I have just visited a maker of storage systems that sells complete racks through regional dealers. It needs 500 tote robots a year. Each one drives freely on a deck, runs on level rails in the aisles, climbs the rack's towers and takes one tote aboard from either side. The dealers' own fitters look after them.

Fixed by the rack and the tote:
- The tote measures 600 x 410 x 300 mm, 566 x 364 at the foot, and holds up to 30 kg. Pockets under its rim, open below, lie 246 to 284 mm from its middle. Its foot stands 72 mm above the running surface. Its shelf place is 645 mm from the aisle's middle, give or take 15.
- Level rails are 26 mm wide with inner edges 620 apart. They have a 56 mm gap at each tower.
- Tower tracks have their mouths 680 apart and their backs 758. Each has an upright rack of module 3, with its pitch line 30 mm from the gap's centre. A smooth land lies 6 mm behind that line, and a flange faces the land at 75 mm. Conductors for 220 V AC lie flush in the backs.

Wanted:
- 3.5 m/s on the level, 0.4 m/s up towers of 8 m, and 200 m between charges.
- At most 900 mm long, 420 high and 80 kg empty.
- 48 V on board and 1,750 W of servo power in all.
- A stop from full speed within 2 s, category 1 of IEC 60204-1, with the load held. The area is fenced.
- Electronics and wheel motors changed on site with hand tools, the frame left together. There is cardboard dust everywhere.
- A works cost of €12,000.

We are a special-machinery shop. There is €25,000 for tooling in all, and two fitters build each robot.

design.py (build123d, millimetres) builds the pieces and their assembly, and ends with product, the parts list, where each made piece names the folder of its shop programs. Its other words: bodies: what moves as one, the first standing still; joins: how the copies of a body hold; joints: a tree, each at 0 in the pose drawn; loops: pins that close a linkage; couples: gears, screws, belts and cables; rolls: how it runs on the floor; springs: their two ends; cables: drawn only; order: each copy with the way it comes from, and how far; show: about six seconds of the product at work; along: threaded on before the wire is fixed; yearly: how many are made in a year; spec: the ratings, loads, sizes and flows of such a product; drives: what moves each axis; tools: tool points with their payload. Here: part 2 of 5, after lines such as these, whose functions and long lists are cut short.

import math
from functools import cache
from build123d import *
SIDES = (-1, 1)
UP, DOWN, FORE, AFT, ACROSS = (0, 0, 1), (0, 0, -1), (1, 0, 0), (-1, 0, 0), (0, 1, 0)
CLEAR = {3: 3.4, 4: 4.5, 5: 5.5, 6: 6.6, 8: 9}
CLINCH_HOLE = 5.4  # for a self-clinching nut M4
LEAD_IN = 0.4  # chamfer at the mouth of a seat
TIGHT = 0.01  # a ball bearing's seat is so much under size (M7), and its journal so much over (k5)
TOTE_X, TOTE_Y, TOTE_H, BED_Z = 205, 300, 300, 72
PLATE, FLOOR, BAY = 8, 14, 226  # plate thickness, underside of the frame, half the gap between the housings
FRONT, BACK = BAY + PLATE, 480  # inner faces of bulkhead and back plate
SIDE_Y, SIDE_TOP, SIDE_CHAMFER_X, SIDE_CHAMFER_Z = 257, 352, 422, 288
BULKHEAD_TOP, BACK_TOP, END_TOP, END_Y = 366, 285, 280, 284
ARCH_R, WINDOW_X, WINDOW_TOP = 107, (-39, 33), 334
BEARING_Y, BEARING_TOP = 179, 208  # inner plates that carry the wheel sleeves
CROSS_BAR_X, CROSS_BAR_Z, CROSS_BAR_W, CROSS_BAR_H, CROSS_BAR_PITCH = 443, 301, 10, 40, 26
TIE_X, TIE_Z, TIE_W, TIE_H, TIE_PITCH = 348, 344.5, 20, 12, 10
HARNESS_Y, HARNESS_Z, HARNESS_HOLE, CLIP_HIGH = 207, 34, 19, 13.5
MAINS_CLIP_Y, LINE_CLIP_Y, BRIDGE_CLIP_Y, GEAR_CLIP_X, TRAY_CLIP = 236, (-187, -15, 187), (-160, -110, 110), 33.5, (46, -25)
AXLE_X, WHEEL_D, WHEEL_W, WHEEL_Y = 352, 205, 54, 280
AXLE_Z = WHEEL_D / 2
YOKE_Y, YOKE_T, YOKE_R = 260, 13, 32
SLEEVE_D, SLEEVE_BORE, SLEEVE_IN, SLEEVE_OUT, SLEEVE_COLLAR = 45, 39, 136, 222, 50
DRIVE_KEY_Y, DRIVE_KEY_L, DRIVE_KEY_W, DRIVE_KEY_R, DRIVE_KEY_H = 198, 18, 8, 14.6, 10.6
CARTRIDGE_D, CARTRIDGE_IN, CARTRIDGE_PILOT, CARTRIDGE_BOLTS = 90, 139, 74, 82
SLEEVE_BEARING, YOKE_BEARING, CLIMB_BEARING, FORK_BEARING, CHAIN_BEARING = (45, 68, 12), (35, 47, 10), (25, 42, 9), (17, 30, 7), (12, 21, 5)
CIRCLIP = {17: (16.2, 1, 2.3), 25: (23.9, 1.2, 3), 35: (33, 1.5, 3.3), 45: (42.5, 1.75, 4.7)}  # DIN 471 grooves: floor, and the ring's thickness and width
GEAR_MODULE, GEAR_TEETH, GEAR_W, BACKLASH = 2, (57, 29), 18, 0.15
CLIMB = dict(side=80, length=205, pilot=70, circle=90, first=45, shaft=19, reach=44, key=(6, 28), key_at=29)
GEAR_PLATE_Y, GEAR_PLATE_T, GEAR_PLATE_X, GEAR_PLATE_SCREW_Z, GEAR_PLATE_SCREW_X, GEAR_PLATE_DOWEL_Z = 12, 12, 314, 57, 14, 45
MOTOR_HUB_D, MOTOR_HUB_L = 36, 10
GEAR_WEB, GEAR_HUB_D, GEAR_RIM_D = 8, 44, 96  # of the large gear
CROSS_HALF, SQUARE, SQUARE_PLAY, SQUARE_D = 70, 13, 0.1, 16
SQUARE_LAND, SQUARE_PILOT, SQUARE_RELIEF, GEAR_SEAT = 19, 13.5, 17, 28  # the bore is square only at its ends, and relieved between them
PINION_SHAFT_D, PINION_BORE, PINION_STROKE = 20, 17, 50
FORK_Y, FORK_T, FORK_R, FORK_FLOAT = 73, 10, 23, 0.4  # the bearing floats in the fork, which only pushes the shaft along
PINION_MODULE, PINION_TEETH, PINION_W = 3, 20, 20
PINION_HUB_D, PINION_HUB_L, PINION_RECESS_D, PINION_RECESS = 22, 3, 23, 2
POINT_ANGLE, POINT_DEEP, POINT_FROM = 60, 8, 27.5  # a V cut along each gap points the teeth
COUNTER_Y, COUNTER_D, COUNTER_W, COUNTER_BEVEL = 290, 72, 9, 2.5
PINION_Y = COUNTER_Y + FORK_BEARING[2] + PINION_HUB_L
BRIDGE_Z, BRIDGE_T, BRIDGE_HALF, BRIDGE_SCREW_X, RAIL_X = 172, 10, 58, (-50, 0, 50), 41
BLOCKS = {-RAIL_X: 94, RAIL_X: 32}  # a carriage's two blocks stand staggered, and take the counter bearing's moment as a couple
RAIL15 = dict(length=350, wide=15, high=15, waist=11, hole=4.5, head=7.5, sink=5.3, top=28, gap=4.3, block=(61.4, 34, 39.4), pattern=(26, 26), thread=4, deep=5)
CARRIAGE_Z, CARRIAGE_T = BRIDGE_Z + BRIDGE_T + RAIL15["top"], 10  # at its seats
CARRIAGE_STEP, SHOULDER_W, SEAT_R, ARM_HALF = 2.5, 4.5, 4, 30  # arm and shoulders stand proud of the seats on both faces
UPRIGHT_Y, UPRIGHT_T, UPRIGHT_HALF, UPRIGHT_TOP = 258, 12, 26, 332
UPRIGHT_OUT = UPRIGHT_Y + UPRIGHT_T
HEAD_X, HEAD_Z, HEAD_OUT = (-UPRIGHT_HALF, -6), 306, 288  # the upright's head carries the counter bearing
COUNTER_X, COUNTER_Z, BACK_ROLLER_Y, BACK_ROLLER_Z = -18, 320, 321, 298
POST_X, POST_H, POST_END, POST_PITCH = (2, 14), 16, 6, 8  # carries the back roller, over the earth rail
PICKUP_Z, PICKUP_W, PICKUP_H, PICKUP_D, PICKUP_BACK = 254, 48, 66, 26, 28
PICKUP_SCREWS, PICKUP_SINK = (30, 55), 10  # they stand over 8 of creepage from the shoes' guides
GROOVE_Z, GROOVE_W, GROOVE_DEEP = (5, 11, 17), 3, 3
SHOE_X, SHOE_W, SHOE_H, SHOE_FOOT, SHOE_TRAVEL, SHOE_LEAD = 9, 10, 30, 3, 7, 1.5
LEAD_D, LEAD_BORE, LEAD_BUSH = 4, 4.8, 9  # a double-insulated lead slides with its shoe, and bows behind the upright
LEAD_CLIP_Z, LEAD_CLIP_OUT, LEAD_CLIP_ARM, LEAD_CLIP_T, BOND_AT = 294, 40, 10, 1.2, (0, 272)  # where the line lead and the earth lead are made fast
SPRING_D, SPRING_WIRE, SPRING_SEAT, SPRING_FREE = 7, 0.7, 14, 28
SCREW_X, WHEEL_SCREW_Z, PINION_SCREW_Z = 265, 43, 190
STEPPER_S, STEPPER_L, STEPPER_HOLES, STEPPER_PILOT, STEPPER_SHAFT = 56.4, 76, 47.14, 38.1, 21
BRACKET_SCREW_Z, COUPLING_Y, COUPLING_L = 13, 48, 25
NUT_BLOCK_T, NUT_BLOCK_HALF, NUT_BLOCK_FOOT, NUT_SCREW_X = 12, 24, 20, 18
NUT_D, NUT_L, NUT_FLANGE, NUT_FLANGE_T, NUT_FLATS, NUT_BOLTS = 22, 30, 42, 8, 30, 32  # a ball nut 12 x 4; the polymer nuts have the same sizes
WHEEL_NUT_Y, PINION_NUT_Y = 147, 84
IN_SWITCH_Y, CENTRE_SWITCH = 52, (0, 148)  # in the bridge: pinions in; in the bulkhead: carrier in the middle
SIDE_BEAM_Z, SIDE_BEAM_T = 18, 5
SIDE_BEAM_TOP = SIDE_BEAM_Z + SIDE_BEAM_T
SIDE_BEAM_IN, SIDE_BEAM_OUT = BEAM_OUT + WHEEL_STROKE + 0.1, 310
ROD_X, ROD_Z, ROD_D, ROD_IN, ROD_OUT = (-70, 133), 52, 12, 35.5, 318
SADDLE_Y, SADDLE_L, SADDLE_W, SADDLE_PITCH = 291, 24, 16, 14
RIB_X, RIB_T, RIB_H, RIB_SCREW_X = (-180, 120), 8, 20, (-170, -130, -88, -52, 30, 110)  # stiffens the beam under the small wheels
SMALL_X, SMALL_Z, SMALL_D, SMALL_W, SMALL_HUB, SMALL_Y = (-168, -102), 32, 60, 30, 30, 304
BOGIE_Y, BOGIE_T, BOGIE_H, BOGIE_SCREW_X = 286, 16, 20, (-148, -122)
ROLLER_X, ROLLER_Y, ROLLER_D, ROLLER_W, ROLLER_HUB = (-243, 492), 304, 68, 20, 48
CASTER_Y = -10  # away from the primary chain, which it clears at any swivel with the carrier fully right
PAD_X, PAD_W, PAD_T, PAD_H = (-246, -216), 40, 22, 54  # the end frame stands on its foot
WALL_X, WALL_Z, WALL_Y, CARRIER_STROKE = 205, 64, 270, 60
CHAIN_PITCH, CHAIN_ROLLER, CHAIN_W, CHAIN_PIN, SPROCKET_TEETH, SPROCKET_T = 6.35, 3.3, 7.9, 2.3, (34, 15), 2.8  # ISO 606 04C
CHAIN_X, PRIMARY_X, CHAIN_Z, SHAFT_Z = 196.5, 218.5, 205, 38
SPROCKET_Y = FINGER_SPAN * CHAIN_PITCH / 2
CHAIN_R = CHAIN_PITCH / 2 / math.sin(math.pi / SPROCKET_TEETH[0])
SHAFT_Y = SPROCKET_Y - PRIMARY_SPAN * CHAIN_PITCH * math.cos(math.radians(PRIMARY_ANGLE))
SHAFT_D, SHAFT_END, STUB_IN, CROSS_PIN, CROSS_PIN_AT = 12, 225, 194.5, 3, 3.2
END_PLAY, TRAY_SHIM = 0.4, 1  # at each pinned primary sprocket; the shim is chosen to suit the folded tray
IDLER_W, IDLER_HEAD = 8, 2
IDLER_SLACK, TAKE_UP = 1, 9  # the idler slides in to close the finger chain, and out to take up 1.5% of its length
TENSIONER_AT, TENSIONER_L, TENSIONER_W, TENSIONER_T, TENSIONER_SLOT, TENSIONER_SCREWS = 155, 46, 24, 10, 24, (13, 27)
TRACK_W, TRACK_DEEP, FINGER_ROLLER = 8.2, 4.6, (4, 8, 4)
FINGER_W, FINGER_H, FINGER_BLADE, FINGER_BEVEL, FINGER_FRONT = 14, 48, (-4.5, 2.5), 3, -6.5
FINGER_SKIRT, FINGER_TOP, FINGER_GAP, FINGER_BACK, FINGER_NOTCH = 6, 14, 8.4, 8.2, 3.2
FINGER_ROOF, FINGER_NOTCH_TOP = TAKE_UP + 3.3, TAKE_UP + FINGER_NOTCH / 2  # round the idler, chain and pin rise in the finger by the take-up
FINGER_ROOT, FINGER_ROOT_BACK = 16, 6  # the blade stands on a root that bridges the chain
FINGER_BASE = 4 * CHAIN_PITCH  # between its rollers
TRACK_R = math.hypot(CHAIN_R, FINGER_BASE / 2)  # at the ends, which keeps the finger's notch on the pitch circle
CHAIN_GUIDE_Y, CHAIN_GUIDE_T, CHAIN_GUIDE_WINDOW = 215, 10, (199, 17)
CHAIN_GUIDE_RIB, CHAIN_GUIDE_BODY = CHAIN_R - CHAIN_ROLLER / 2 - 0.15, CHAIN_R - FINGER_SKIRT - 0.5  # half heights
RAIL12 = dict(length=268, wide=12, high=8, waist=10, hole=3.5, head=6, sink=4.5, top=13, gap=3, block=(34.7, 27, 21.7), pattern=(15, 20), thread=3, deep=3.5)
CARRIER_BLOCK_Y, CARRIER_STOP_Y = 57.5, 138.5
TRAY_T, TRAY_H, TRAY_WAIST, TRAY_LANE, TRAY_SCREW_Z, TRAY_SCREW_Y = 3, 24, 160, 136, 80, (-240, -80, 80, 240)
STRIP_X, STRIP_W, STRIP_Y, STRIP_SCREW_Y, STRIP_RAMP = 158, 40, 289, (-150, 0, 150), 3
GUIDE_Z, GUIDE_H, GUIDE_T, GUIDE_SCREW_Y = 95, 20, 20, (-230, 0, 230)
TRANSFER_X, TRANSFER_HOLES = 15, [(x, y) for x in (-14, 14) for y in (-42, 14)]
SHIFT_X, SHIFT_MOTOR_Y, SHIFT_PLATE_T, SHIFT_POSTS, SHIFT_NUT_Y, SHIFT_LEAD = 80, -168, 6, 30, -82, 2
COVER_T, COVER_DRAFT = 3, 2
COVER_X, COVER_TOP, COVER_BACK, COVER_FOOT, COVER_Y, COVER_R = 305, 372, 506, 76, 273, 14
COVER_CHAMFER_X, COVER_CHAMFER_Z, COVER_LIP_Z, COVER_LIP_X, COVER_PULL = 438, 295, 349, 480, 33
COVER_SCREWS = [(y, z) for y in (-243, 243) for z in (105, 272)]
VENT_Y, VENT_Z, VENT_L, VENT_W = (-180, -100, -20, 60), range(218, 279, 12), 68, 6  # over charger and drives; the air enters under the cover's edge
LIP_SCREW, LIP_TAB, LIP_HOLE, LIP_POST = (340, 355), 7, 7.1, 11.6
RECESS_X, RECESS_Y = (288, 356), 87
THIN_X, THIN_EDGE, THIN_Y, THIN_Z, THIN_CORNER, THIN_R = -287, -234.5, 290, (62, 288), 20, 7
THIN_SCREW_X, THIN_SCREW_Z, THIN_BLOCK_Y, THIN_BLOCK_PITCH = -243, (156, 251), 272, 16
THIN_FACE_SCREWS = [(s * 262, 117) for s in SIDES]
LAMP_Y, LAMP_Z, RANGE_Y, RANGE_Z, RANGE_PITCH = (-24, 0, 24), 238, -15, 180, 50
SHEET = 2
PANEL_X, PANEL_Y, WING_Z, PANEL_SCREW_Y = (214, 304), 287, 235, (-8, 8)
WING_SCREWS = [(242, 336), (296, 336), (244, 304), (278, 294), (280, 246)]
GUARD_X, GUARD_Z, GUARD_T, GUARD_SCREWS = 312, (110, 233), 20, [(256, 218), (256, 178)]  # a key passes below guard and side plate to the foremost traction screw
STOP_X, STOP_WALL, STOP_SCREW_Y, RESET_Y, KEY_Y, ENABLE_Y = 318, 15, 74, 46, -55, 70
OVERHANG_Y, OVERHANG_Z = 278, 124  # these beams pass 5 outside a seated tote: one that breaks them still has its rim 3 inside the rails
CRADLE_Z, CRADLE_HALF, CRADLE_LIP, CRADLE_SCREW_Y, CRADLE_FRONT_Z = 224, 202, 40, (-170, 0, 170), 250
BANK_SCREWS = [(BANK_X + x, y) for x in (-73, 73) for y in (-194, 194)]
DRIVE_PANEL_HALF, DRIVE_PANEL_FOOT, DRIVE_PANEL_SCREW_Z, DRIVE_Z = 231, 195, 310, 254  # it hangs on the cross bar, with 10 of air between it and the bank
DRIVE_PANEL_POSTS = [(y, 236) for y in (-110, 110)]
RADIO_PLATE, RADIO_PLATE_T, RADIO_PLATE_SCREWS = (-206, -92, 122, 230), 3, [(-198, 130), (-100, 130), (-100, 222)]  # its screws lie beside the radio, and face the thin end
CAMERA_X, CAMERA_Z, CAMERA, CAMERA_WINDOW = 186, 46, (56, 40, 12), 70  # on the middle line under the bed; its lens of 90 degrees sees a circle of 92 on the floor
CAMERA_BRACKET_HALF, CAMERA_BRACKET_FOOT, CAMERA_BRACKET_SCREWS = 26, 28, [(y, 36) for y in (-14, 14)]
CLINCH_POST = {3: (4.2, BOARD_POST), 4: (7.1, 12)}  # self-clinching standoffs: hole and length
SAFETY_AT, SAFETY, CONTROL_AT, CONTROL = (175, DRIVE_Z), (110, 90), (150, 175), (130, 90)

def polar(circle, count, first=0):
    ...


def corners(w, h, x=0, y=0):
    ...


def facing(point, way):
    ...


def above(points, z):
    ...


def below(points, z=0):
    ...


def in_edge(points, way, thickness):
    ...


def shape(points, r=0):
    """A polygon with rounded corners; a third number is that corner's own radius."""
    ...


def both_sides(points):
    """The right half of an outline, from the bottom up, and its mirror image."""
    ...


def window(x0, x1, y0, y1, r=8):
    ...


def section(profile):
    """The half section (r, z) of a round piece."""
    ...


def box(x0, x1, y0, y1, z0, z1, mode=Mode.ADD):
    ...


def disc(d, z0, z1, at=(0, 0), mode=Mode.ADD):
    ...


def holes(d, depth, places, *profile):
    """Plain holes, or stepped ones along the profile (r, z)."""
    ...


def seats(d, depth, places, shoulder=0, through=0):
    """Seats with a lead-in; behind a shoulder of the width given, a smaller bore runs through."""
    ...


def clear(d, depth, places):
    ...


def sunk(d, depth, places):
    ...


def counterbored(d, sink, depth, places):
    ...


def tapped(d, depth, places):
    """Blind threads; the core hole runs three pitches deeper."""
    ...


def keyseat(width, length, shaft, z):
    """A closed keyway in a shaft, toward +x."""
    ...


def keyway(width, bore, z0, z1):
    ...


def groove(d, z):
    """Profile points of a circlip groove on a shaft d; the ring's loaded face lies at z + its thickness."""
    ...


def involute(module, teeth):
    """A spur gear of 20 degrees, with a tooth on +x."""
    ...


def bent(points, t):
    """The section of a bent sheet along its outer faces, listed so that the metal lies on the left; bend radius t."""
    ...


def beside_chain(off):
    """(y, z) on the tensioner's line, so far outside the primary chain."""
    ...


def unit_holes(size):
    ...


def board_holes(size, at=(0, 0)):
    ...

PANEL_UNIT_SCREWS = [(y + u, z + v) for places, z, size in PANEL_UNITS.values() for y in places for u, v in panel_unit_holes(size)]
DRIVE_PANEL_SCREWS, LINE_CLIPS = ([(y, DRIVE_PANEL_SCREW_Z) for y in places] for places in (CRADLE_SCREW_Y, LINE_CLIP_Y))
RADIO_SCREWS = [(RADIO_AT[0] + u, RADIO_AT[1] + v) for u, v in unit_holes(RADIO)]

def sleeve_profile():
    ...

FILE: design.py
def make_sleeve():
    with BuildPart() as part:
        revolve(section(sleeve_profile()), Axis.Z)
        with BuildSketch(Plane((0, 0, DRIVE_KEY_Y), (0, 0, 1), (1, 0, 0))):
            SlotOverall(DRIVE_KEY_L + 0.04, DRIVE_KEY_W + 0.04)
        extrude(amount=SLEEVE_D, mode=Mode.SUBTRACT)
    return part.part


def make_drive_key():  # reaches from the pulley through the sleeve into the axle
    with BuildPart() as part:
        with BuildSketch():
            SlotOverall(DRIVE_KEY_L, DRIVE_KEY_W)
        extrude(amount=DRIVE_KEY_H)
    return part.part


def cartridge_profile():
    seat, wide, end, r = (SLEEVE_BEARING[1] - TIGHT) / 2, SLEEVE_BEARING[2], BEARING_Y + PLATE, CARTRIDGE_D / 2
    pilot = CARTRIDGE_PILOT / 2 - 0.02
    return [(seat + 0.5, CARTRIDGE_IN), (38.5, CARTRIDGE_IN), (39, CARTRIDGE_IN + 0.5), (39, BEARING_Y - 22), (r, BEARING_Y - 16), (r, BEARING_Y), (pilot, BEARING_Y), (pilot, end - 0.5), (pilot - 0.5, end), (seat + 0.5, end), (seat, end - 0.5),
            (seat, end - wide), (seat - 2.5, end - wide), (seat - 2.5, CARTRIDGE_IN + wide), (seat, CARTRIDGE_IN + wide), (seat, CARTRIDGE_IN + 0.5)]


def make_cartridge():
    with BuildPart() as part:
        revolve(section(cartridge_profile()), Axis.Z)
        tapped(4, 10, above(polar(CARTRIDGE_BOLTS, 6, 30), BEARING_Y))
    return part.part


YOKE_SCREW_X, FORK_SCREW_X = 16, 13
YOKE_SEAT, FORK_SEAT = YOKE_BEARING[1] - TIGHT, FORK_BEARING[1] + 2 * FORK_FLOAT


def keeper_holes(bearing):
    """Four screws whose washers keep a bearing's outer ring in its seat."""
    return polar(bearing[1] + 9, 4, 45)


def shifter(seat, deep, thick, r, reach, screw_x, keepers):
    """A bearing eye on a leg; z = 0 is its inner face, the foot lies at y = reach."""
    with BuildPart() as part:
        with BuildSketch():
            add(shape([(-r, reach, 0), (-r, -math.copysign(r, reach)), (r, -math.copysign(r, reach)), (r, reach, 0)], r / 2))
            add(window(-r + 9, r - 9, math.copysign(r + 2, reach), reach - math.copysign(17, reach), 6), mode=Mode.SUBTRACT)
        extrude(amount=thick)
        seats(seat, deep, below([(0, 0)]), 2, thick)
        holes(4, thick, below(keepers))
        tapped(5, 11, in_edge([(s * screw_x, reach) for s in SIDES], (0, math.copysign(1, reach)), thick))
    return part.part


def make_yoke():
    return shifter(YOKE_SEAT, YOKE_BEARING[2], YOKE_T, YOKE_R, SIDE_BEAM_TOP - AXLE_Z, YOKE_SCREW_X, keeper_holes(YOKE_BEARING))


def make_fork():
    return shifter(FORK_SEAT, FORK_BEARING[2] + 0.05, FORK_T, FORK_R, CARRIAGE_Z - AXLE_Z, FORK_SCREW_X, keeper_holes(FORK_BEARING))


# ---- Climb drive

CLIMB_CLIP = GEAR_PLATE_Y + CLIMB_BEARING[2]


def cross_shaft_profile():
    d = CLIMB_BEARING[0]
    seat, land = GEAR_SEAT / 2 - TIGHT, CROSS_HALF - SQUARE_LAND
    half = [(seat, GEAR_PLATE_Y), (d / 2 + TIGHT / 2, GEAR_PLATE_Y), (d / 2 + TIGHT / 2, CLIMB_CLIP), *groove(d, CLIMB_CLIP + 0.1)[1:3], (d / 2 - 0.1, CLIMB_CLIP + 0.1 + CIRCLIP[d][1]), (d / 2 - 0.1, CROSS_HALF - 0.8), (d / 2 - 0.9, CROSS_HALF),
            (SQUARE_PILOT / 2, CROSS_HALF), (SQUARE_PILOT / 2, land), (SQUARE_RELIEF / 2, land)]
    return [(r, -z) for r, z in reversed(half)] + half


def square_bore():
    """Its corners are cut off, just outside those of the pinion shafts."""
    flat = SQUARE / 2
    end = (SQUARE_D / 2 + SQUARE_PLAY) * math.sqrt(2) - flat
    return both_sides([(end, -flat), (flat, -end), (flat, end), (end, flat)])


def make_cross_shaft():  # the pinion shafts slide in its square ends
    with BuildPart() as part:
        revolve(section(cross_shaft_profile()), Axis.Z)
        extrude(shape(square_bore()), CROSS_HALF, both=True, mode=Mode.SUBTRACT)
        keyseat(6, GEAR_W, GEAR_SEAT, 0)
    return part.part


def gear_profile(teeth, bore, hub=0):
    tip, r, half = GEAR_MODULE * (teeth + 2) / 2, bore / 2, GEAR_W / 2
    nose = [(MOTOR_HUB_D / 2, half), (MOTOR_HUB_D / 2, half + hub)] if hub else []
    return [(r + 0.5, -half), (tip - 0.5, -half), (tip, 0.5 - half), (tip, half - 0.5), (tip - 0.5, half), *nose, (r + 0.5, half + hub), (r, half + hub - 0.5), (r, 0.5 - half)]


def make_climb_gear():
    with BuildPart() as part:
        revolve(section(gear_profile(GEAR_TEETH[0], GEAR_SEAT)), Axis.Z)
        for s in SIDES:
            revolve(Plane.XZ * window(GEAR_HUB_D / 2, GEAR_RIM_D / 2, s * GEAR_WEB / 2, s * GEAR_W, 0), Axis.Z, mode=Mode.SUBTRACT)
        keyway(6, GEAR_SEAT, -GEAR_W, GEAR_W)
        holes(25, GEAR_W, above(polar(70, 6, 30), GEAR_W / 2))
        extrude(Pos(0, 0, -GEAR_W) * involute(GEAR_MODULE, GEAR_TEETH[0]), 2 * GEAR_W, dir=UP, mode=Mode.INTERSECT)
    return part.part


def make_motor_gear():
    with BuildPart() as part:
        revolve(section(gear_profile(GEAR_TEETH[1], CLIMB["shaft"], MOTOR_HUB_L)), Axis.Z)
        keyway(6, CLIMB["shaft"], -GEAR_W, 2 * GEAR_W)
        holes(5, MOTOR_HUB_D / 2, [facing((MOTOR_HUB_D / 2, 0, GEAR_W / 2 + MOTOR_HUB_L / 2), (1, 0, 0))])
        extrude(Pos(0, 0, -GEAR_W) * involute(GEAR_MODULE, GEAR_TEETH[1]), 3 * GEAR_W, dir=UP, mode=Mode.INTERSECT)
    return part.part


PINION_END = PINION_Y + PINION_W - PINION_RECESS
SQUARE_END = CROSS_HALF + 0.5
PINION_KEY_Y, PINION_KEY_L = PINION_Y + 7, 18


def pinion_shaft_profile():
    r, seat, end = PINION_SHAFT_D / 2 - 0.02, FORK_BEARING[0] / 2 + TIGHT / 2, PINION_END - 0.5
    shoulder, nose, hub = FORK_Y + FORK_BEARING[2], PINION_BORE / 2 - 0.01, PINION_Y - PINION_HUB_L
    return [(0, 1), (SQUARE_D / 2 - 2, 1), (SQUARE_D / 2, 3), (SQUARE_D / 2, SQUARE_END), (FORK_BEARING[0] / 2, SQUARE_END), *groove(FORK_BEARING[0], FORK_Y - CIRCLIP[FORK_BEARING[0]][1])[:3], (seat, FORK_Y), (seat, shoulder), (r - 0.5, shoulder), (r, shoulder + 0.5),
            (r, COUNTER_Y), (seat, COUNTER_Y), (seat, hub), (nose, hub), (nose, end - 0.5), (nose - 0.5, end), (0, end)]


def make_pinion_shaft():
    with BuildPart() as part:
        revolve(section(pinion_shaft_profile()), Axis.Z)
        with BuildSketch():
            Rectangle(2 * SQUARE, 2 * SQUARE)
            Rectangle(SQUARE - SQUARE_PLAY, SQUARE - SQUARE_PLAY, mode=Mode.SUBTRACT)
        extrude(amount=SQUARE_END, mode=Mode.SUBTRACT)
        keyseat(5, PINION_KEY_L, PINION_BORE, PINION_KEY_Y)
        tapped(6, 13, above([(0, 0)], PINION_END - 0.5))
    return part.part


def pinion_profile():
    tip, r, hub, floor = PINION_MODULE * (PINION_TEETH + 2) / 2, PINION_BORE / 2, PINION_HUB_D / 2, PINION_W - PINION_RECESS
    return [(r + 0.5, -PINION_HUB_L), (hub, -PINION_HUB_L), (hub, 0), (tip - 0.5, 0), (tip, 0.5), (tip, PINION_W - 2), (tip - 2, PINION_W), (PINION_RECESS_D / 2, PINION_W), (PINION_RECESS_D / 2, floor),
            (r + 0.5, floor), (r, floor - 0.5), (r, 0.5 - PINION_HUB_L)]


POINT_TO = PINION_MODULE * (PINION_TEETH + 2) / 2 + 2


def pointing_cut():
    """What a cone cutter takes along one gap, on +x."""
    half = POINT_DEEP * math.tan(math.radians(POINT_ANGLE / 2))
    with BuildPart() as tool:
        extrude(Plane.YZ.offset(POINT_FROM) * shape([(0, PINION_W - POINT_DEEP), (half, PINION_W), (-half, PINION_W)]), POINT_TO - POINT_FROM, dir=FORE)
        with Locations((POINT_FROM, 0, PINION_W - POINT_DEEP / 2)):
            Cone(0, half, POINT_DEEP)
    return tool.part


def make_pinion():  # the pointed teeth turn it into mesh with the rack
    with BuildPart() as part:
        revolve(section(pinion_profile()), Axis.Z)
        keyway(5, PINION_BORE, -PINION_HUB_L, PINION_W)
        extrude(Pos(0, 0, -PINION_W / 2) * involute(PINION_MODULE, PINION_TEETH), 2 * PINION_W, dir=UP, mode=Mode.INTERSECT)
        cut = pointing_cut()
        with PolarLocations(0, PINION_TEETH, 180 / PINION_TEETH):
            add(cut, mode=Mode.SUBTRACT)
    return part.part


COUNTER_SEAT = FORK_BEARING[1] - TIGHT


def counter_wheel_profile():
    rim, seat, deep = COUNTER_D / 2, COUNTER_SEAT / 2, FORK_BEARING[2]
    return [(seat + LEAD_IN, 0), (rim - 0.5, 0), (rim, 0.5), (rim, COUNTER_W - COUNTER_BEVEL), (rim - COUNTER_BEVEL, COUNTER_W), (seat - 1, COUNTER_W), (seat - 1, deep), (seat, deep), (seat, LEAD_IN)]


def make_counter_wheel():  # runs free on the track's land, which the pinion's tips pass with 3 to spare, and sets the depth of mesh
    with BuildPart() as part:
        revolve(section(counter_wheel_profile()), Axis.Z)
        holes(13, COUNTER_W, above(polar(50, 8), COUNTER_W))
    return part.part


# ---- Pinion carriages and the shifts

UPRIGHT_SCREW_X = (-21, 0, 21)
POST_SCREWS = [(sum(POST_X) / 2, BACK_ROLLER_Z + s * POST_PITCH / 2) for s in SIDES]
LEAD_CLIP_AT = (-SHOE_X - LEAD_CLIP_ARM, LEAD_CLIP_Z)
BLOCK_SCREWS = [p for x, y in BLOCKS.items() for p in corners(*RAIL15["pattern"], AXLE_X + x, y)]
CARRIAGE_SCREWS = [(AXLE_X + s * FORK_SCREW_X, FORK_Y + FORK_T / 2) for s in SIDES]
nut_block_screws = lambda y: [(SCREW_X + s * NUT_SCREW_X, y + NUT_BLOCK_T / 2) for s in SIDES]


BLOCK_EDGE = RAIL_X + RAIL15["block"][1] / 2  # the counter bearing's moment presses a shoulder against this side of each block


def carriage_seats():
    """For the nut block, for fork and blocks, and for the upright; each runs out over the carriage's edge."""
    left, right, inner = AXLE_X - BLOCK_EDGE, AXLE_X + BLOCK_EDGE, AXLE_X - FORK_R
    beyond, fork = BLOCKS[-RAIL_X] + RAIL15["block"][0] / 2 + SEAT_R, FORK_Y + FORK_T + 1
    return [window(BAY, left - SHOULDER_W, FORK_Y - 10, beyond, 0),
            shape([(left, 0, 0), (right, 0, 0), (right, fork), (inner, fork), (inner, beyond), (left, beyond)], SEAT_R),
            window(left, right, UPRIGHT_Y, UPRIGHT_OUT + 10, 0)]


def make_carriage():  # turned over for the other side
    left, right, tab = AXLE_X - BLOCK_EDGE - SHOULDER_W, AXLE_X + BLOCK_EDGE + SHOULDER_W, SCREW_X - NUT_BLOCK_HALF - 1
    near, edge = AXLE_X + RAIL_X - 20, IN_SWITCH_Y - 2  # this edge covers the switch only when the pinion is fully in
    arm = [(AXLE_X + x, *rest) for x, *rest in both_sides([(ARM_HALF, UPRIGHT_Y - 14, 10), (UPRIGHT_HALF, UPRIGHT_Y - 4, 10), (UPRIGHT_HALF, UPRIGHT_OUT)])]
    with BuildPart() as part:
        outline = shape([(tab, 80), (left - 2, 80, 4.5), (left - 2, 73), (AXLE_X - 24, 73, 6), (AXLE_X - 12, edge), (near, edge, 6), (near, 11), (right, 11), (right, 58, 10), (AXLE_X + ARM_HALF, 120, 20), *arm,
                         (AXLE_X - ARM_HALF, 145, 20), (left - 2, 114, 6), (left - 10, 102, 6), (tab, 102)], 2)
        extrude(Plane.XY.offset(-CARRIAGE_STEP) * outline, CARRIAGE_T + 2 * CARRIAGE_STEP)
        for seat in carriage_seats():
            for z in (-CARRIAGE_STEP, CARRIAGE_T):
                extrude(Plane.XY.offset(z) * seat, CARRIAGE_STEP, mode=Mode.SUBTRACT)
        clear(4, CARRIAGE_T, above(BLOCK_SCREWS + nut_block_screws(PINION_NUT_Y), CARRIAGE_T))
        clear(5, CARRIAGE_T, above(CARRIAGE_SCREWS + [(AXLE_X + x, UPRIGHT_Y + UPRIGHT_T / 2) for x in UPRIGHT_SCREW_X], CARRIAGE_T))
    return part.part


def make_upright():
    foot, head = CARRIAGE_Z + CARRIAGE_T, HEAD_OUT - UPRIGHT_Y
    with BuildPart() as part:
        extrude(shape([(-UPRIGHT_HALF, foot), (UPRIGHT_HALF, foot), (UPRIGHT_HALF, 300, 6), (HEAD_X[1] + 6, UPRIGHT_TOP, 6), (-UPRIGHT_HALF, UPRIGHT_TOP)]), UPRIGHT_T)
        box(*HEAD_X, HEAD_Z, UPRIGHT_TOP, UPRIGHT_T, head)
        holes(10, head, above([(COUNTER_X, COUNTER_Z)], head))
        holes(3, UPRIGHT_T, above(corners(*PICKUP_SCREWS, 0, PICKUP_Z), UPRIGHT_T))
        holes(LEAD_BUSH, UPRIGHT_T, above([(s * SHOE_X, PICKUP_Z) for s in SIDES], UPRIGHT_T))
        holes(4, UPRIGHT_T, above([LEAD_CLIP_AT], UPRIGHT_T))
        holes(5, UPRIGHT_T, above([BOND_AT], UPRIGHT_T))
        clear(4, UPRIGHT_T, above(POST_SCREWS, UPRIGHT_T))
        tapped(5, 12, in_edge([(x, foot) for x in UPRIGHT_SCREW_X], (0, -1), UPRIGHT_T))
    return part.part


def make_roller_post():
    wide, reach = POST_X[1] - POST_X[0], BACK_ROLLER_Y - UPRIGHT_OUT
    with BuildPart() as part:
        box(-wide / 2, wide / 2, -POST_H / 2, POST_H / 2, 0, reach + POST_END)
        holes(6, wide, [facing((wide / 2, 0, reach), FORE)])
        tapped(4, 10, below([(0, s * POST_PITCH / 2) for s in SIDES]))
    return part.part


def make_left_upright():
    return mirror(make_upright(), Plane.YZ)


def insulator(deep):
    """A block of the pickup, with grooves against creeping currents."""
    with BuildPart() as part:
        extrude(window(-PICKUP_W / 2, PICKUP_W / 2, -PICKUP_H / 2, PICKUP_H / 2, 3), deep)
        for s in SIDES:
            for z in GROOVE_Z:
                box(s * (PICKUP_W / 2 - GROOVE_DEEP), s * PICKUP_W, -PICKUP_H, PICKUP_H, z, z + GROOVE_W, Mode.SUBTRACT)
    return part.part


def make_pickup_holder():
    with BuildPart() as part:
        add(insulator(PICKUP_D))
        for s in SIDES:
            for half, deep in ((SHOE_H / 2, PICKUP_D), (SHOE_H / 2 + SHOE_FOOT, SHOE_TRAVEL + SHOE_FOOT)):
                with BuildSketch(Plane((s * SHOE_X, 0, 0))):
                    SlotOverall(2 * half + 0.3, SHOE_W + 0.3, rotation=90)
                extrude(amount=deep, mode=Mode.SUBTRACT)
        counterbored(3, PICKUP_SINK, PICKUP_D, above(corners(*PICKUP_SCREWS), PICKUP_D))
    return part.part


def make_pickup_back():  # sets the shoes out beyond the pinion; the springs seat on its face
    with BuildPart() as part:
        add(insulator(PICKUP_BACK))
        clear(3, PICKUP_BACK, below(corners(*PICKUP_SCREWS)))
        holes(LEAD_BORE, PICKUP_BACK, below([(s * SHOE_X, 0) for s in SIDES]))
    return part.part


def make_shoe_spring():
    with BuildPart() as part:
        disc(SPRING_D, 0, SHOE_TRAVEL + SPRING_SEAT)
        disc(SPRING_D - 2 * SPRING_WIRE, 0, SHOE_TRAVEL + SPRING_SEAT, mode=Mode.SUBTRACT)
    return part.part


def make_stepper_bracket():
    half, foot = STEPPER_S / 2, FRONT - SCREW_X
    with BuildPart() as part:
        extrude(shape([(foot, -half, 0), (half, -half), (half, half), (foot, half, 0)], 4), PLATE)
        seats(STEPPER_PILOT + 0.1, PLATE, above([(0, 0)], PLATE))
        holes(4, PLATE, above(corners(STEPPER_HOLES, STEPPER_HOLES), PLATE))
        tapped(4, 10, in_edge([(foot, s * BRACKET_SCREW_Z) for s in SIDES], (-1, 0), PLATE))
    return part.part


def make_nut_block():
    with BuildPart() as part:
        extrude(shape([(-NUT_BLOCK_HALF, -NUT_BLOCK_FOOT, 0), (NUT_BLOCK_HALF, -NUT_BLOCK_FOOT, 0), (NUT_BLOCK_HALF, 18), (-NUT_BLOCK_HALF, 18)], 10), NUT_BLOCK_T)
        seats(NUT_D + 0.2, NUT_BLOCK_T, below([(0, 0)]))
        holes(4, NUT_BLOCK_T, above(polar(NUT_BOLTS, 4, 45), NUT_BLOCK_T))
        tapped(4, 9, in_edge([(s * NUT_SCREW_X, -NUT_BLOCK_FOOT) for s in SIDES], (0, -1), NUT_BLOCK_T))
        for s in SIDES:  # for the flag of a switch
            tapped(4, 8.5, in_edge([(s * NUT_BLOCK_HALF, 0)], (s, 0), NUT_BLOCK_T))
    return part.part


# ---- Side frames

SADDLE_SCREWS = [(x, SADDLE_Y + s * SADDLE_PITCH / 2) for x in ROD_X for s in SIDES]
BOGIE_SCREWS = [(x, BOGIE_Y + BOGIE_T / 2) for x in BOGIE_SCREW_X]
YOKE_SCREWS = [(AXLE_X + s * YOKE_SCREW_X, YOKE_Y + YOKE_T / 2) for s in SIDES]
RIB_SCREWS = [(x, SIDE_BEAM_IN + RIB_T / 2) for x in RIB_SCREW_X]


def make_side_beam():  # turned over for the other side
    (near, far), inner, outer, neck = ROLLER_X, SIDE_BEAM_IN, SIDE_BEAM_OUT, WHEEL_Y - 3
    x0, x1, tongue = SCREW_X - NUT_BLOCK_HALF - 1, SCREW_X + NUT_BLOCK_HALF + 1, WHEEL_NUT_Y - 1
    with BuildPart() as part:
        extrude(shape([(near - 14, ROLLER_Y + 12, 10), (near - 14, ROLLER_Y - 16, 10), (-205, inner), (x0, inner, 4), (x0, tongue, 3), (x1, tongue, 3), (x1, 232), (440, 232), (far + 14, ROLLER_Y - 14, 10), (far + 14, ROLLER_Y + 12, 10), (far - 16, ROLLER_Y + 12, 10),
                       (432, neck), (282, neck), (276, outer), (-62, outer), (-72, BOGIE_Y + BOGIE_T), (-205, BOGIE_Y + BOGIE_T), (-215, ROLLER_Y + 12)], 8), SIDE_BEAM_T)
        for a, b, y0, y1 in ((-54, 88, 279, 301), (97, 120, 279, 301), (146, 205, 277, 301), (215, 264, 278, 301), (-198, -158, 279, 294), (-112, -84, 279, 294), (392, 434, 242, 266), (300, 384, 240, 254)):
            extrude(window(a, b, y0, y1, 6), SIDE_BEAM_T, mode=Mode.SUBTRACT)
        clear(4, SIDE_BEAM_T, below(SADDLE_SCREWS + RIB_SCREWS + nut_block_screws(WHEEL_NUT_Y)))
        clear(5, SIDE_BEAM_T, below(BOGIE_SCREWS + YOKE_SCREWS))
        clear(8, SIDE_BEAM_T, below([(x, ROLLER_Y) for x in ROLLER_X]))
    return part.part


def make_side_rib():
    with BuildPart() as part:
        box(*RIB_X, -RIB_T / 2, RIB_T / 2, 0, RIB_H)
        tapped(4, 9, below([(x, 0) for x in RIB_SCREW_X]))
    return part.part


def make_guide_rod():
    with BuildPart() as part:
        disc(ROD_D - 0.02, ROD_IN, ROD_OUT)
        chamfer(part.edges().filter_by(GeomType.CIRCLE), 1)
        holes(4, ROD_D, [facing((0, -ROD_D / 2, SADDLE_Y + s * SADDLE_PITCH / 2), (0, -1, 0)) for s in SIDES])
    return part.part


def make_saddle():
    high = ROD_Z - SIDE_BEAM_TOP
    with BuildPart() as part:
        box(-SADDLE_W / 2, SADDLE_W / 2, -high, -2, -SADDLE_L / 2, SADDLE_L / 2)
        disc(ROD_D - 0.02, -SADDLE_L, SADDLE_L, mode=Mode.SUBTRACT)
        clear(4, high, [facing((0, -high, s * SADDLE_PITCH / 2), (0, -1, 0)) for s in SIDES])
    return part.part


BOGIE_X = sum(SMALL_X) / 2


def make_wheel_bracket():
    half, foot = (SMALL_X[1] - SMALL_X[0]) / 2, SIDE_BEAM_TOP - SMALL_Z
    with BuildPart() as part:
        box(-half - 14, half + 14, foot, foot + BOGIE_H, 0, BOGIE_T)
        holes(8, BOGIE_T, above([(s * half, 0) for s in SIDES], BOGIE_T))
        tapped(5, 9, in_edge([(x - BOGIE_X, foot) for x in BOGIE_SCREW_X], (0, -1), BOGIE_T))
    return part.part


# ---- Tote carrier

WALL_BLOCK_SCREWS = [p for s in SIDES for p in corners(*RAIL12["pattern"], s * CARRIER_BLOCK_Y, CHAIN_Z)]
WALL_SEATS = [(SPROCKET_Y, CHAIN_Z), (SHAFT_Y, SHAFT_Z)]
WALL_TENSIONER_SCREWS = [beside_chain(off) for off in TENSIONER_SCREWS]
GUIDE_SCREWS = [(y, GUIDE_Z + GUIDE_H / 2) for y in GUIDE_SCREW_Y]
CHAIN_GUIDE_SCREWS = [(s * (CHAIN_GUIDE_Y - 8), CHAIN_Z) for s in SIDES] + corners(2 * CARRIER_BLOCK_Y, 45, 0, CHAIN_Z)

def make_drive_wall():  # z = 0 faces the tote
    end, top, low = SPROCKET_Y + 45, CHAIN_Z + 45, SHAFT_Z - 16
    with BuildSketch() as island:
        SlotCenterToCenter(2 * SPROCKET_Y, 2 * TRACK_R - TRACK_W)
        Rectangle(2 * end, 2 * CHAIN_R - TRACK_W, mode=Mode.INTERSECT)
    with BuildPart() as part:
        extrude(shape([(-WALL_Y, WALL_Z), (SHAFT_Y - 18, WALL_Z, 4), (SHAFT_Y - 16, low, 15), (SHAFT_Y + 16, low, 15), (SHAFT_Y + 18, WALL_Z, 4), (WALL_Y, WALL_Z), (WALL_Y, 160, 20), (end, 180, 20), (end, top, 44), (-end, top, 44), (-end, 180, 20), (-WALL_Y, 160, 20)], 4), PLATE)
        for s in SIDES:
            extrude(window(s * 76, s * 198, 181, 229), PLATE, mode=Mode.SUBTRACT)
            post = [(218, 161)] if s > 0 else [(-218, 118), (-248, 118), (-248, 161)]
            extrude(shape([(s * 12, 88), (s * 218, 88), *post, (s * 4, 161), (s * 4, 130), (s * 12, 118)], 6), PLATE, mode=Mode.SUBTRACT)  # the web between these works the centre switch
        with BuildSketch():
            add(window(-39, 39, 181, 229))
            with Locations(((IDLER_SLACK - TAKE_UP) / 2 - SPROCKET_Y, CHAIN_Z)):
                SlotCenterToCenter(IDLER_SLACK + TAKE_UP, CLEAR[6])
        extrude(amount=PLATE, mode=Mode.SUBTRACT)
        with BuildSketch():  # the fingers' rollers run in this track
            with Locations((0, CHAIN_Z)):
                SlotCenterToCenter(2 * SPROCKET_Y, 2 * CHAIN_R + TRACK_W)
                with GridLocations(2 * SPROCKET_Y, 1, 2, 1):
                    Circle(TRACK_R + TRACK_W / 2)
                add(island.sketch, mode=Mode.SUBTRACT)
        extrude(amount=TRACK_DEEP, mode=Mode.SUBTRACT)
        seats(CHAIN_BEARING[1] - TIGHT, PLATE, below(WALL_SEATS) + above(WALL_SEATS, PLATE))
        counterbored(3, 3, PLATE, below(WALL_BLOCK_SCREWS))
        clear(5, PLATE, below(GUIDE_SCREWS))
        holes(4, PLATE, below([(y, TRAY_SCREW_Z) for y in TRAY_SCREW_Y] + WALL_TENSIONER_SCREWS + CHAIN_GUIDE_SCREWS))
    return part.part


def make_end_wall():
    return mirror(make_drive_wall(), Plane.XY)


def make_chain_guide():  # its ribs run between the link plates, so that the chain holds the fingers in their track; z = 0 lies on the wall
    long, high = CHAIN_GUIDE_WINDOW
    with BuildPart() as part:
        box(-CHAIN_GUIDE_Y, CHAIN_GUIDE_Y, -CHAIN_GUIDE_BODY, CHAIN_GUIDE_BODY, 0, CHAIN_GUIDE_T)
        box(-CHAIN_GUIDE_Y, CHAIN_GUIDE_Y, -CHAIN_GUIDE_RIB, CHAIN_GUIDE_RIB, CHAIN_GUIDE_T - SPROCKET_T, CHAIN_GUIDE_T)
        extrude(window(-long, long, -high, high), CHAIN_GUIDE_T, mode=Mode.SUBTRACT)
        clear(4, CHAIN_GUIDE_T, below([(y, z - CHAIN_Z) for y, z in CHAIN_GUIDE_SCREWS]))
    return part.part


STRIP_SCREWS = [(s * STRIP_X, y) for s in SIDES for y in STRIP_SCREW_Y]
TRAY_SUNK = [(TRANSFER_X + x, SHAFT_Y + y) for x, y in TRANSFER_HOLES] + [(SHIFT_X + s * 12, SHIFT_NUT_Y + PLATE / 2) for s in SIDES]


TRAY_SIDE = {-1: WALL_X - TRAY_SHIM, 1: WALL_X}


def make_tray():
    with BuildPart() as part:
        extrude(Plane.XZ * bent([(-TRAY_SIDE[-1], TRAY_H), (-TRAY_SIDE[-1], 0), (TRAY_SIDE[1], 0), (TRAY_SIDE[1], TRAY_H)], TRAY_T), WALL_Y, both=True)
        for s in SIDES:
            extrude(window(-TRAY_LANE, TRAY_LANE, s * TRAY_WAIST, s * 2 * WALL_Y, 15), TRAY_T, mode=Mode.SUBTRACT)
            clear(4, TRAY_T, [facing((s * TRAY_SIDE[s], y, TRAY_SCREW_Z - WALL_Z), (s, 0, 0)) for y in TRAY_SCREW_Y])
        for opening in ((-TRAY_LANE, -20, -125, 125), (58, TRAY_LANE, -55, 125), (-2, 34, -125, 48)):
            extrude(window(*opening, 15), TRAY_T, mode=Mode.SUBTRACT)
        holes(CLINCH_HOLE, TRAY_T, above([*STRIP_SCREWS, TRAY_CLIP], TRAY_T))
        clear(4, TRAY_T, above(TRAY_SUNK, TRAY_T))
    return part.part


def make_tray_shim():
    with BuildPart() as part:
        extrude(window(TRAY_SCREW_Y[0] - 10, TRAY_SCREW_Y[-1] + 10, -7, 7, 2), TRAY_SHIM)
        clear(4, TRAY_SHIM, below([(y, 0) for y in TRAY_SCREW_Y]))
    return part.part


STRIP_T = BED_Z - WALL_Z - TRAY_T


def make_wear_strip():  # a ramp of 30 degrees at each end takes a tote from a shelf that lies low
    with BuildPart() as part:
        extrude(window(-STRIP_W / 2, STRIP_W / 2, -STRIP_Y, STRIP_Y, 5), STRIP_T)
        for s in SIDES:
            ramp = [(s * STRIP_Y, STRIP_T - STRIP_RAMP), (s * STRIP_Y, STRIP_T), (s * (STRIP_Y - STRIP_RAMP / math.tan(math.radians(30))), STRIP_T)]
            extrude(Plane.YZ * shape(ramp), STRIP_W, both=True, mode=Mode.SUBTRACT)
        sunk(4, STRIP_T, above([(0, y) for y in STRIP_SCREW_Y], STRIP_T))
    return part.part


def make_tote_guide():  # flared at both ends
    with BuildPart() as part:
        extrude(shape(both_sides([(WALL_Y, 0, 0), (WALL_Y, GUIDE_T - 8, 4), (WALL_Y - 30, GUIDE_T, 30)])), GUIDE_H)
        tapped(5, 13, in_edge([(y, 0) for y in GUIDE_SCREW_Y], (0, -1), GUIDE_H))
    return part.part


def make_finger():  # straddles the chain, whose long pin drives it by the notch; +x faces the wall
    w, leg, gap = FINGER_W / 2, FINGER_BASE / 2 + 4.3, FINGER_GAP / 2
    with BuildPart() as part:
        outline = shape([(FINGER_FRONT, -w), (gap, -w, 4.5), (gap, -leg), (FINGER_BACK, -leg), (FINGER_BACK, leg), (gap, leg), (gap, w, 4.5), (FINGER_FRONT, w)])
        extrude(Plane.XY.offset(-FINGER_SKIRT) * outline, FINGER_SKIRT + FINGER_TOP)
        extrude(Plane.XY.offset(FINGER_TOP) * window(FINGER_FRONT, FINGER_ROOT_BACK, -w, w, 0), FINGER_ROOT - FINGER_TOP)
        extrude(Plane.XY.offset(FINGER_ROOT) * window(*FINGER_BLADE, -w, w, 2), FINGER_H - FINGER_ROOT)
        for s in SIDES:  # the tip leads into the tote's pocket
            extrude(Plane.YZ * shape([(s * w, FINGER_H - FINGER_BEVEL), (s * w, FINGER_H), (s * (w - FINGER_BEVEL), FINGER_H)]), FINGER_W, both=True, mode=Mode.SUBTRACT)
        box(-gap, gap, -leg, leg, -FINGER_SKIRT, FINGER_ROOF, Mode.SUBTRACT)
        with BuildSketch(Plane((FINGER_FRONT, 0, -FINGER_SKIRT), UP, FORE)):
            SlotOverall(2 * (FINGER_SKIRT + FINGER_NOTCH_TOP), FINGER_NOTCH)
        extrude(amount=-FINGER_FRONT, mode=Mode.SUBTRACT)
        holes(FINGER_ROLLER[0] - TIGHT, FINGER_BACK - gap, [facing((FINGER_BACK, s * FINGER_BASE / 2, 0), FORE) for s in SIDES])
    return part.part


def cross_holes(places):
    holes(CROSS_PIN, SHAFT_D, [facing((SHAFT_D / 2, 0, z), FORE) for z in places])


def make_long_shaft():  # its two cross holes lie in one plane, which keeps the fingers opposite each other
    with BuildPart() as part:
        disc(SHAFT_D, -SHAFT_END, SHAFT_END)
        chamfer(part.edges().filter_by(GeomType.CIRCLE), 0.4)
        cross_holes([s * (PRIMARY_X + CROSS_PIN_AT) for s in SIDES])
        keyseat(4, 20, SHAFT_D, TRANSFER_X)
    return part.part


def make_drive_stub():
    with BuildPart() as part:
        disc(SHAFT_D + TIGHT, STUB_IN, SHAFT_END)
        chamfer(part.edges().filter_by(GeomType.CIRCLE), 0.4)
        cross_holes([x + CROSS_PIN_AT for x in (CHAIN_X, PRIMARY_X)])
    return part.part


BEARING_FLANGE = 1.1
WALL_FACES = (WALL_X - BEARING_FLANGE, WALL_X + PLATE + BEARING_FLANGE)  # over the flanged bearings


def idler_profile():
    r, head, end = SHAFT_D / 2 - 0.01, CHAIN_X - IDLER_W / 2, WALL_X - 0.4
    return [(0, head - IDLER_HEAD), (7.5, head - IDLER_HEAD), (8, head - IDLER_HEAD + 0.5), (8, head), (r, head), (r, end - 0.4), (r - 0.4, end), (0, end)]


def make_idler_pin():  # ends short of the wall, so that its screw clamps the idler's inner ring and spacer
    with BuildPart() as part:
        revolve(section(idler_profile()), Axis.Z)
        disc(6, 0, WALL_X, mode=Mode.SUBTRACT)
    return part.part


def make_tensioner():  # pushed against the primary chain, which runs at x = 0
    half = TENSIONER_W / 2
    with BuildPart() as part:
        with BuildSketch():
            add(shape([(0, -half, half - 2), (TENSIONER_L, -half), (TENSIONER_L, half), (0, half, half - 2)], 3))
            with Locations((TENSIONER_SCREWS[0] + TENSIONER_SLOT / 2, 0)):
                SlotCenterToCenter(TENSIONER_SLOT, CLEAR[4], mode=Mode.SUBTRACT)
        extrude(amount=TENSIONER_T)
    return part.part


def make_shift_motor_plate():
    with BuildPart() as part:
        extrude(window(-SHIFT_POSTS - 7, SHIFT_POSTS + 7, -21, 21, 5), SHIFT_PLATE_T)
        seats(22.1, SHIFT_PLATE_T, below([(0, 0)]))
        clear(3, SHIFT_PLATE_T, above(corners(31, 31), SHIFT_PLATE_T))
        clear(5, SHIFT_PLATE_T, above([(s * SHIFT_POSTS, 0) for s in SIDES], SHIFT_PLATE_T))
    return part.part


def make_shift_lug():
    top = WALL_Z - SHAFT_Z
    with BuildPart() as part:
        extrude(shape([(-17, top, 0), (-17, -14), (17, -14), (17, top, 0)], 10), PLATE)
        seats(10.4, PLATE, above([(0, 0)], PLATE))
        holes(3, PLATE, above(polar(16, 4), PLATE))
        tapped(4, 9, in_edge([(s * 12, top) for s in SIDES], (0, 1), PLATE))
    return part.part


# ---- Covers and panels

CHAMFER_WAY = Vector(COVER_TOP - COVER_CHAMFER_Z, 0, COVER_BACK - COVER_CHAMFER_X).normalized()
CHAMFER_MID = Vector((COVER_CHAMFER_X + COVER_BACK) / 2, 0, (COVER_TOP + COVER_CHAMFER_Z) / 2)
COVER_BASE = Plane((COVER_X, 0, COVER_LIP_Z), z_dir=(math.cos(math.radians(COVER_PULL)), 0, math.sin(math.radians(COVER_PULL))), x_dir=(0, 1, 0))
COVER_LIP = [(200, COVER_LIP_Z), (SIDE_CHAMFER_X + 1, COVER_LIP_Z, 8), (COVER_LIP_X, SIDE_CHAMFER_Z - 2, 8), (COVER_LIP_X, 0), (200, 0)]


def drive_cover_body(inset, below_base=0):
    """The solid that the cover's outside (inset 0) or inside bounds, drafted along its pull."""
    top, back = COVER_TOP - inset, COVER_BACK - inset
    mid, slope = CHAMFER_MID - CHAMFER_WAY * inset, CHAMFER_WAY.X / CHAMFER_WAY.Z
    with BuildPart() as part:
        extrude(Plane.XZ * shape([(150, top), (mid.X - (top - mid.Z) / slope, top, 22 - inset), (back, mid.Z - (back - mid.X) * slope, 22 - inset), (back, -100)]), 300, both=True)
        with BuildSketch(COVER_BASE.offset(-200)):
            Rectangle(2 * (COVER_Y - inset + 200 * math.tan(math.radians(COVER_DRAFT))), 1200)
        with BuildSketch(COVER_BASE.offset(200)):
            Rectangle(2 * (COVER_Y - inset - 200 * math.tan(math.radians(COVER_DRAFT))), 1200)
        loft(mode=Mode.INTERSECT)
        split(bisect_by=COVER_BASE.offset(-40), keep=Keep.TOP)
        rim = [e for e in part.edges() if abs(e.center().Y) > 200 and abs((e.position_at(0) - e.position_at(1)).Y) < 50 and COVER_BASE.to_local_coords(e.center()).Z > -39]
        fillet(rim, COVER_R - inset)
        split(bisect_by=COVER_BASE.offset(-below_base), keep=Keep.TOP)
    return part.part


def make_drive_cover():
    with BuildPart() as part:
        add(drive_cover_body(0, 10))
        add(drive_cover_body(COVER_T, 20), mode=Mode.SUBTRACT)
        extrude(Plane.XZ * shape(COVER_LIP), 300, both=True, mode=Mode.SUBTRACT)
        box(200, COVER_X, -300, 300, 0, 400, Mode.SUBTRACT)
        box(200, 600, -300, 300, -100, COVER_FOOT, Mode.SUBTRACT)
        extrude(Plane.XY.offset(COVER_TOP) * window(200, RECESS_X[1], -RECESS_Y, RECESS_Y, 8), -COVER_T, mode=Mode.SUBTRACT)
        with BuildSketch(Plane.YZ.offset(COVER_BACK)):
            with Locations(*[(y, z) for y in VENT_Y for z in VENT_Z]):
                SlotOverall(VENT_L, VENT_W)
        extrude(amount=-COVER_T, mode=Mode.SUBTRACT)
        holes(12.5, COVER_T, [facing(CHAMFER_MID, CHAMFER_WAY)])
        clear(4, COVER_T, [facing((COVER_BACK, y, z), (1, 0, 0)) for y, z in COVER_SCREWS])
        clear(4, 2 * COVER_T, [facing((LIP_SCREW[0], s * COVER_Y, LIP_SCREW[1]), (0, s, 0)) for s in SIDES])
    return part.part


THIN_DEEP, THIN_HALF, THIN_MID = THIN_EDGE - THIN_X, (THIN_Z[1] - THIN_Z[0]) / 2, sum(THIN_Z) / 2


def thin_cover_body(inset, below_base=0):
    """Drawn with z out of the thin end, from the cover's open edge; y is the height above the floor."""
    lean = math.tan(math.radians(COVER_DRAFT))
    with BuildPart() as part:
        for z in (-below_base, THIN_DEEP - inset):
            with BuildSketch(Plane((0, THIN_MID, z))):
                Rectangle(2 * (THIN_Y - inset - z * lean), 2 * (THIN_HALF - inset - z * lean))
        loft()
        fillet(part.edges().group_by(Axis.Z)[-1].filter_by(Axis.Y), THIN_CORNER - inset)
        fillet([e for e in part.edges() if e.center().Z > 1 and abs(e.center().Y - THIN_MID) > THIN_HALF / 2], THIN_R - inset)
    return part.part


THIN_WINDOWS = [(-38, 38, LAMP_Z - 8, LAMP_Z + 8), (-RANGE_Y - 6, -RANGE_Y + 6, RANGE_Z - 17, RANGE_Z + 17)]
NOTCH_R = 4
# Notches in the rim: from, to, depth
ANTENNA_NOTCH, SENSOR_NOTCH = (-28, 28, THIN_DEEP - COVER_T - 0.2), (OVERHANG_Z - 18, OVERHANG_Z + 18, 13)
HARNESS_NOTCH, CASTER_NOTCH = (-HARNESS_Y - 8, -HARNESS_Y + 8, 26), (-CASTER_Y - PAD_W / 2 - 4, -CASTER_Y + PAD_W / 2 + 4, 18)


def make_thin_cover():
    notch = lambda a, b, depth: window(a, b, -10, depth, NOTCH_R)
    with BuildPart() as part:
        add(thin_cover_body(0))
        add(thin_cover_body(COVER_T, 5), mode=Mode.SUBTRACT)
        for opening in THIN_WINDOWS:
            extrude(Plane.XY.offset(THIN_DEEP) * window(*opening, NOTCH_R), -COVER_T, mode=Mode.SUBTRACT)
        extrude(Plane.XZ.offset(-THIN_Z[1] - 1) * notch(*ANTENNA_NOTCH), 12, dir=(0, -1, 0), mode=Mode.SUBTRACT)
        for size in (HARNESS_NOTCH, CASTER_NOTCH):
            extrude(Plane.XZ.offset(-THIN_Z[0] + 1) * notch(*size), 12, dir=(0, 1, 0), mode=Mode.SUBTRACT)
        clear(4, COVER_T, above(THIN_FACE_SCREWS, THIN_DEEP))
        for s in SIDES:
            extrude(Plane.YZ.offset(s * (THIN_Y + 1)) * notch(*SENSOR_NOTCH), 8, dir=(-s, 0, 0), mode=Mode.SUBTRACT)
            clear(4, 8, [facing((s * (THIN_Y + 1), z, THIN_EDGE - THIN_SCREW_X), (s, 0, 0)) for z in THIN_SCREW_Z])
    return part.part


THIN_BLOCK_OUT = THIN_Y - COVER_T - 0.6


def make_cover_block():
    with BuildPart() as part:
        box(-5.6, THIN_BLOCK_OUT - THIN_BLOCK_Y, -13, 13, 0, 16)
        holes(4, 16, below([(0, s * THIN_BLOCK_PITCH / 2) for s in SIDES]))
        tapped(4, 9, [facing((THIN_BLOCK_OUT - THIN_BLOCK_Y, 0, -FRONT - THIN_SCREW_X), (1, 0, 0))])
    return part.part


PANEL_TOP = BULKHEAD_TOP + SHEET


def make_top_panel():
    with BuildPart() as part:
        extrude(Plane.YZ.offset(PANEL_X[0]) * bent([(PANEL_Y, WING_Z), (PANEL_Y, PANEL_TOP), (-PANEL_Y, PANEL_TOP), (-PANEL_Y, WING_Z)], SHEET), PANEL_X[1] - PANEL_X[0], dir=(1, 0, 0))
        extrude(Plane.XY.offset(BULKHEAD_TOP) * window(RECESS_X[0], 400, -RECESS_Y, RECESS_Y, 8), SHEET, mode=Mode.SUBTRACT)
        clear(4, SHEET, above([(BAY + PLATE / 2, y) for y in PANEL_SCREW_Y], PANEL_TOP))
        clear(4, SHEET, [facing((x, s * PANEL_Y, z), (0, s, 0)) for x, z in WING_SCREWS for s in SIDES])
    return part.part


STOP_Z = TIE_Z + TIE_H / 2


def make_stop_panel():  # a tray under the recess; the stop button takes the standard 22.3 hole
    x0, x1, y = RECESS_X[0] - 4, RECESS_X[1] + 4, RECESS_Y + 4
    with BuildPart() as part:
        extrude(Plane.XZ * bent([(x0, STOP_WALL), (x0, 0), (x1, 0), (x1, STOP_WALL)], SHEET), y - 6, both=True)
        extrude(Plane.YZ.offset(x0 + 6) * bent([(-y, STOP_WALL), (-y, 0), (y, 0), (y, STOP_WALL)], SHEET), x1 - x0 - 12, dir=(1, 0, 0))
        holes(22.3, SHEET, above([(STOP_X, 0)], SHEET))
        holes(12.2, SHEET, above([(STOP_X, y) for y in (RESET_Y, KEY_Y, ENABLE_Y)], SHEET))
        clear(4, SHEET, above([(TIE_X, s * STOP_SCREW_Y) for s in SIDES], SHEET))
    return part.part


def make_wheel_guard():
    with BuildPart() as part:
        with BuildSketch():
            add(window(FRONT, GUARD_X, *GUARD_Z, 3))
            with Locations((AXLE_X, AXLE_Z)):
                Circle(ARCH_R, mode=Mode.SUBTRACT)
        extrude(amount=GUARD_T)
        clear(4, GUARD_T, above(GUARD_SCREWS, GUARD_T))
    return part.part


CRADLE_BACK, DRIVE_PANEL_X = (CROSS_BAR_X + s * CROSS_BAR_W / 2 for s in SIDES)
DRIVE_FACE = DRIVE_PANEL_X + SHEET


def make_cradle():
    with BuildPart() as part:
        extrude(Plane.XZ * bent([(FRONT, CRADLE_Z + CRADLE_LIP), (FRONT, CRADLE_Z), (CRADLE_BACK, CRADLE_Z), (CRADLE_BACK, DRIVE_PANEL_SCREW_Z + 9)], SHEET), CRADLE_HALF, both=True)
        for s in SIDES:
            extrude(Plane.XY.offset(CRADLE_Z) * window(260, 406, s * 14, s * 176, 12), SHEET, mode=Mode.SUBTRACT)
        holes(CLINCH_HOLE, SHEET, above(BANK_SCREWS, CRADLE_Z + SHEET) + [facing((CRADLE_BACK, y, z), FORE) for y, z in DRIVE_PANEL_SCREWS])
        clear(4, SHEET, [facing((FRONT, y, CRADLE_FRONT_Z), AFT) for y in CRADLE_SCREW_Y] + [facing((CRADLE_BACK, y, z), FORE) for y, z in DRIVE_PANEL_POSTS])
    return part.part


def make_drive_panel():
    half, top = DRIVE_PANEL_HALF, CROSS_BAR_Z + CROSS_BAR_H / 2
    with BuildPart() as part:
        extrude(shape([(-half, DRIVE_PANEL_FOOT + 50), (-66, DRIVE_PANEL_FOOT), (half, DRIVE_PANEL_FOOT), (half, top), (-half, top)], 4), SHEET)
        for opening in ((-208, -124, 246, 294), (134, 218, 222, 286)):
            extrude(window(*opening), SHEET, mode=Mode.SUBTRACT)
        holes(CLINCH_HOLE, SHEET, below(PANEL_UNIT_SCREWS))
        holes(CLINCH_POST[3][0], SHEET, below(board_holes(SAFETY, SAFETY_AT)))
        holes(CLINCH_POST[4][0], SHEET, below(DRIVE_PANEL_POSTS))
        clear(4, SHEET, below(DRIVE_PANEL_SCREWS))
        clear(5, SHEET, below(LINE_CLIPS))
    return part.part


CAMERA_TOP = CAMERA_Z + CAMERA[2]
CAMERA_SCREWS = [(CAMERA_X + x, y) for y, x in unit_holes(CAMERA)]


def make_camera_bracket():
    top = CAMERA_TOP + SHEET
    with BuildPart() as part:
        extrude(Plane.XZ * bent([(BAY, CAMERA_BRACKET_FOOT), (BAY, top), (CAMERA_X - 12, top)], SHEET), CAMERA_BRACKET_HALF, both=True)
        clear(3, SHEET, above(CAMERA_SCREWS, top))
        clear(4, SHEET, [facing((BAY, y, z), FORE) for y, z in CAMERA_BRACKET_SCREWS])
    return part.part


def make_radio_plate():  # the radio is screwed on from its back, which then lies on the end frame
    with BuildPart() as part:
        extrude(window(*RADIO_PLATE, 4), RADIO_PLATE_T)
        sunk(4, RADIO_PLATE_T, above(RADIO_SCREWS, RADIO_PLATE_T))
        clear(4, RADIO_PLATE_T, above(RADIO_PLATE_SCREWS, RADIO_PLATE_T))
    return part.part
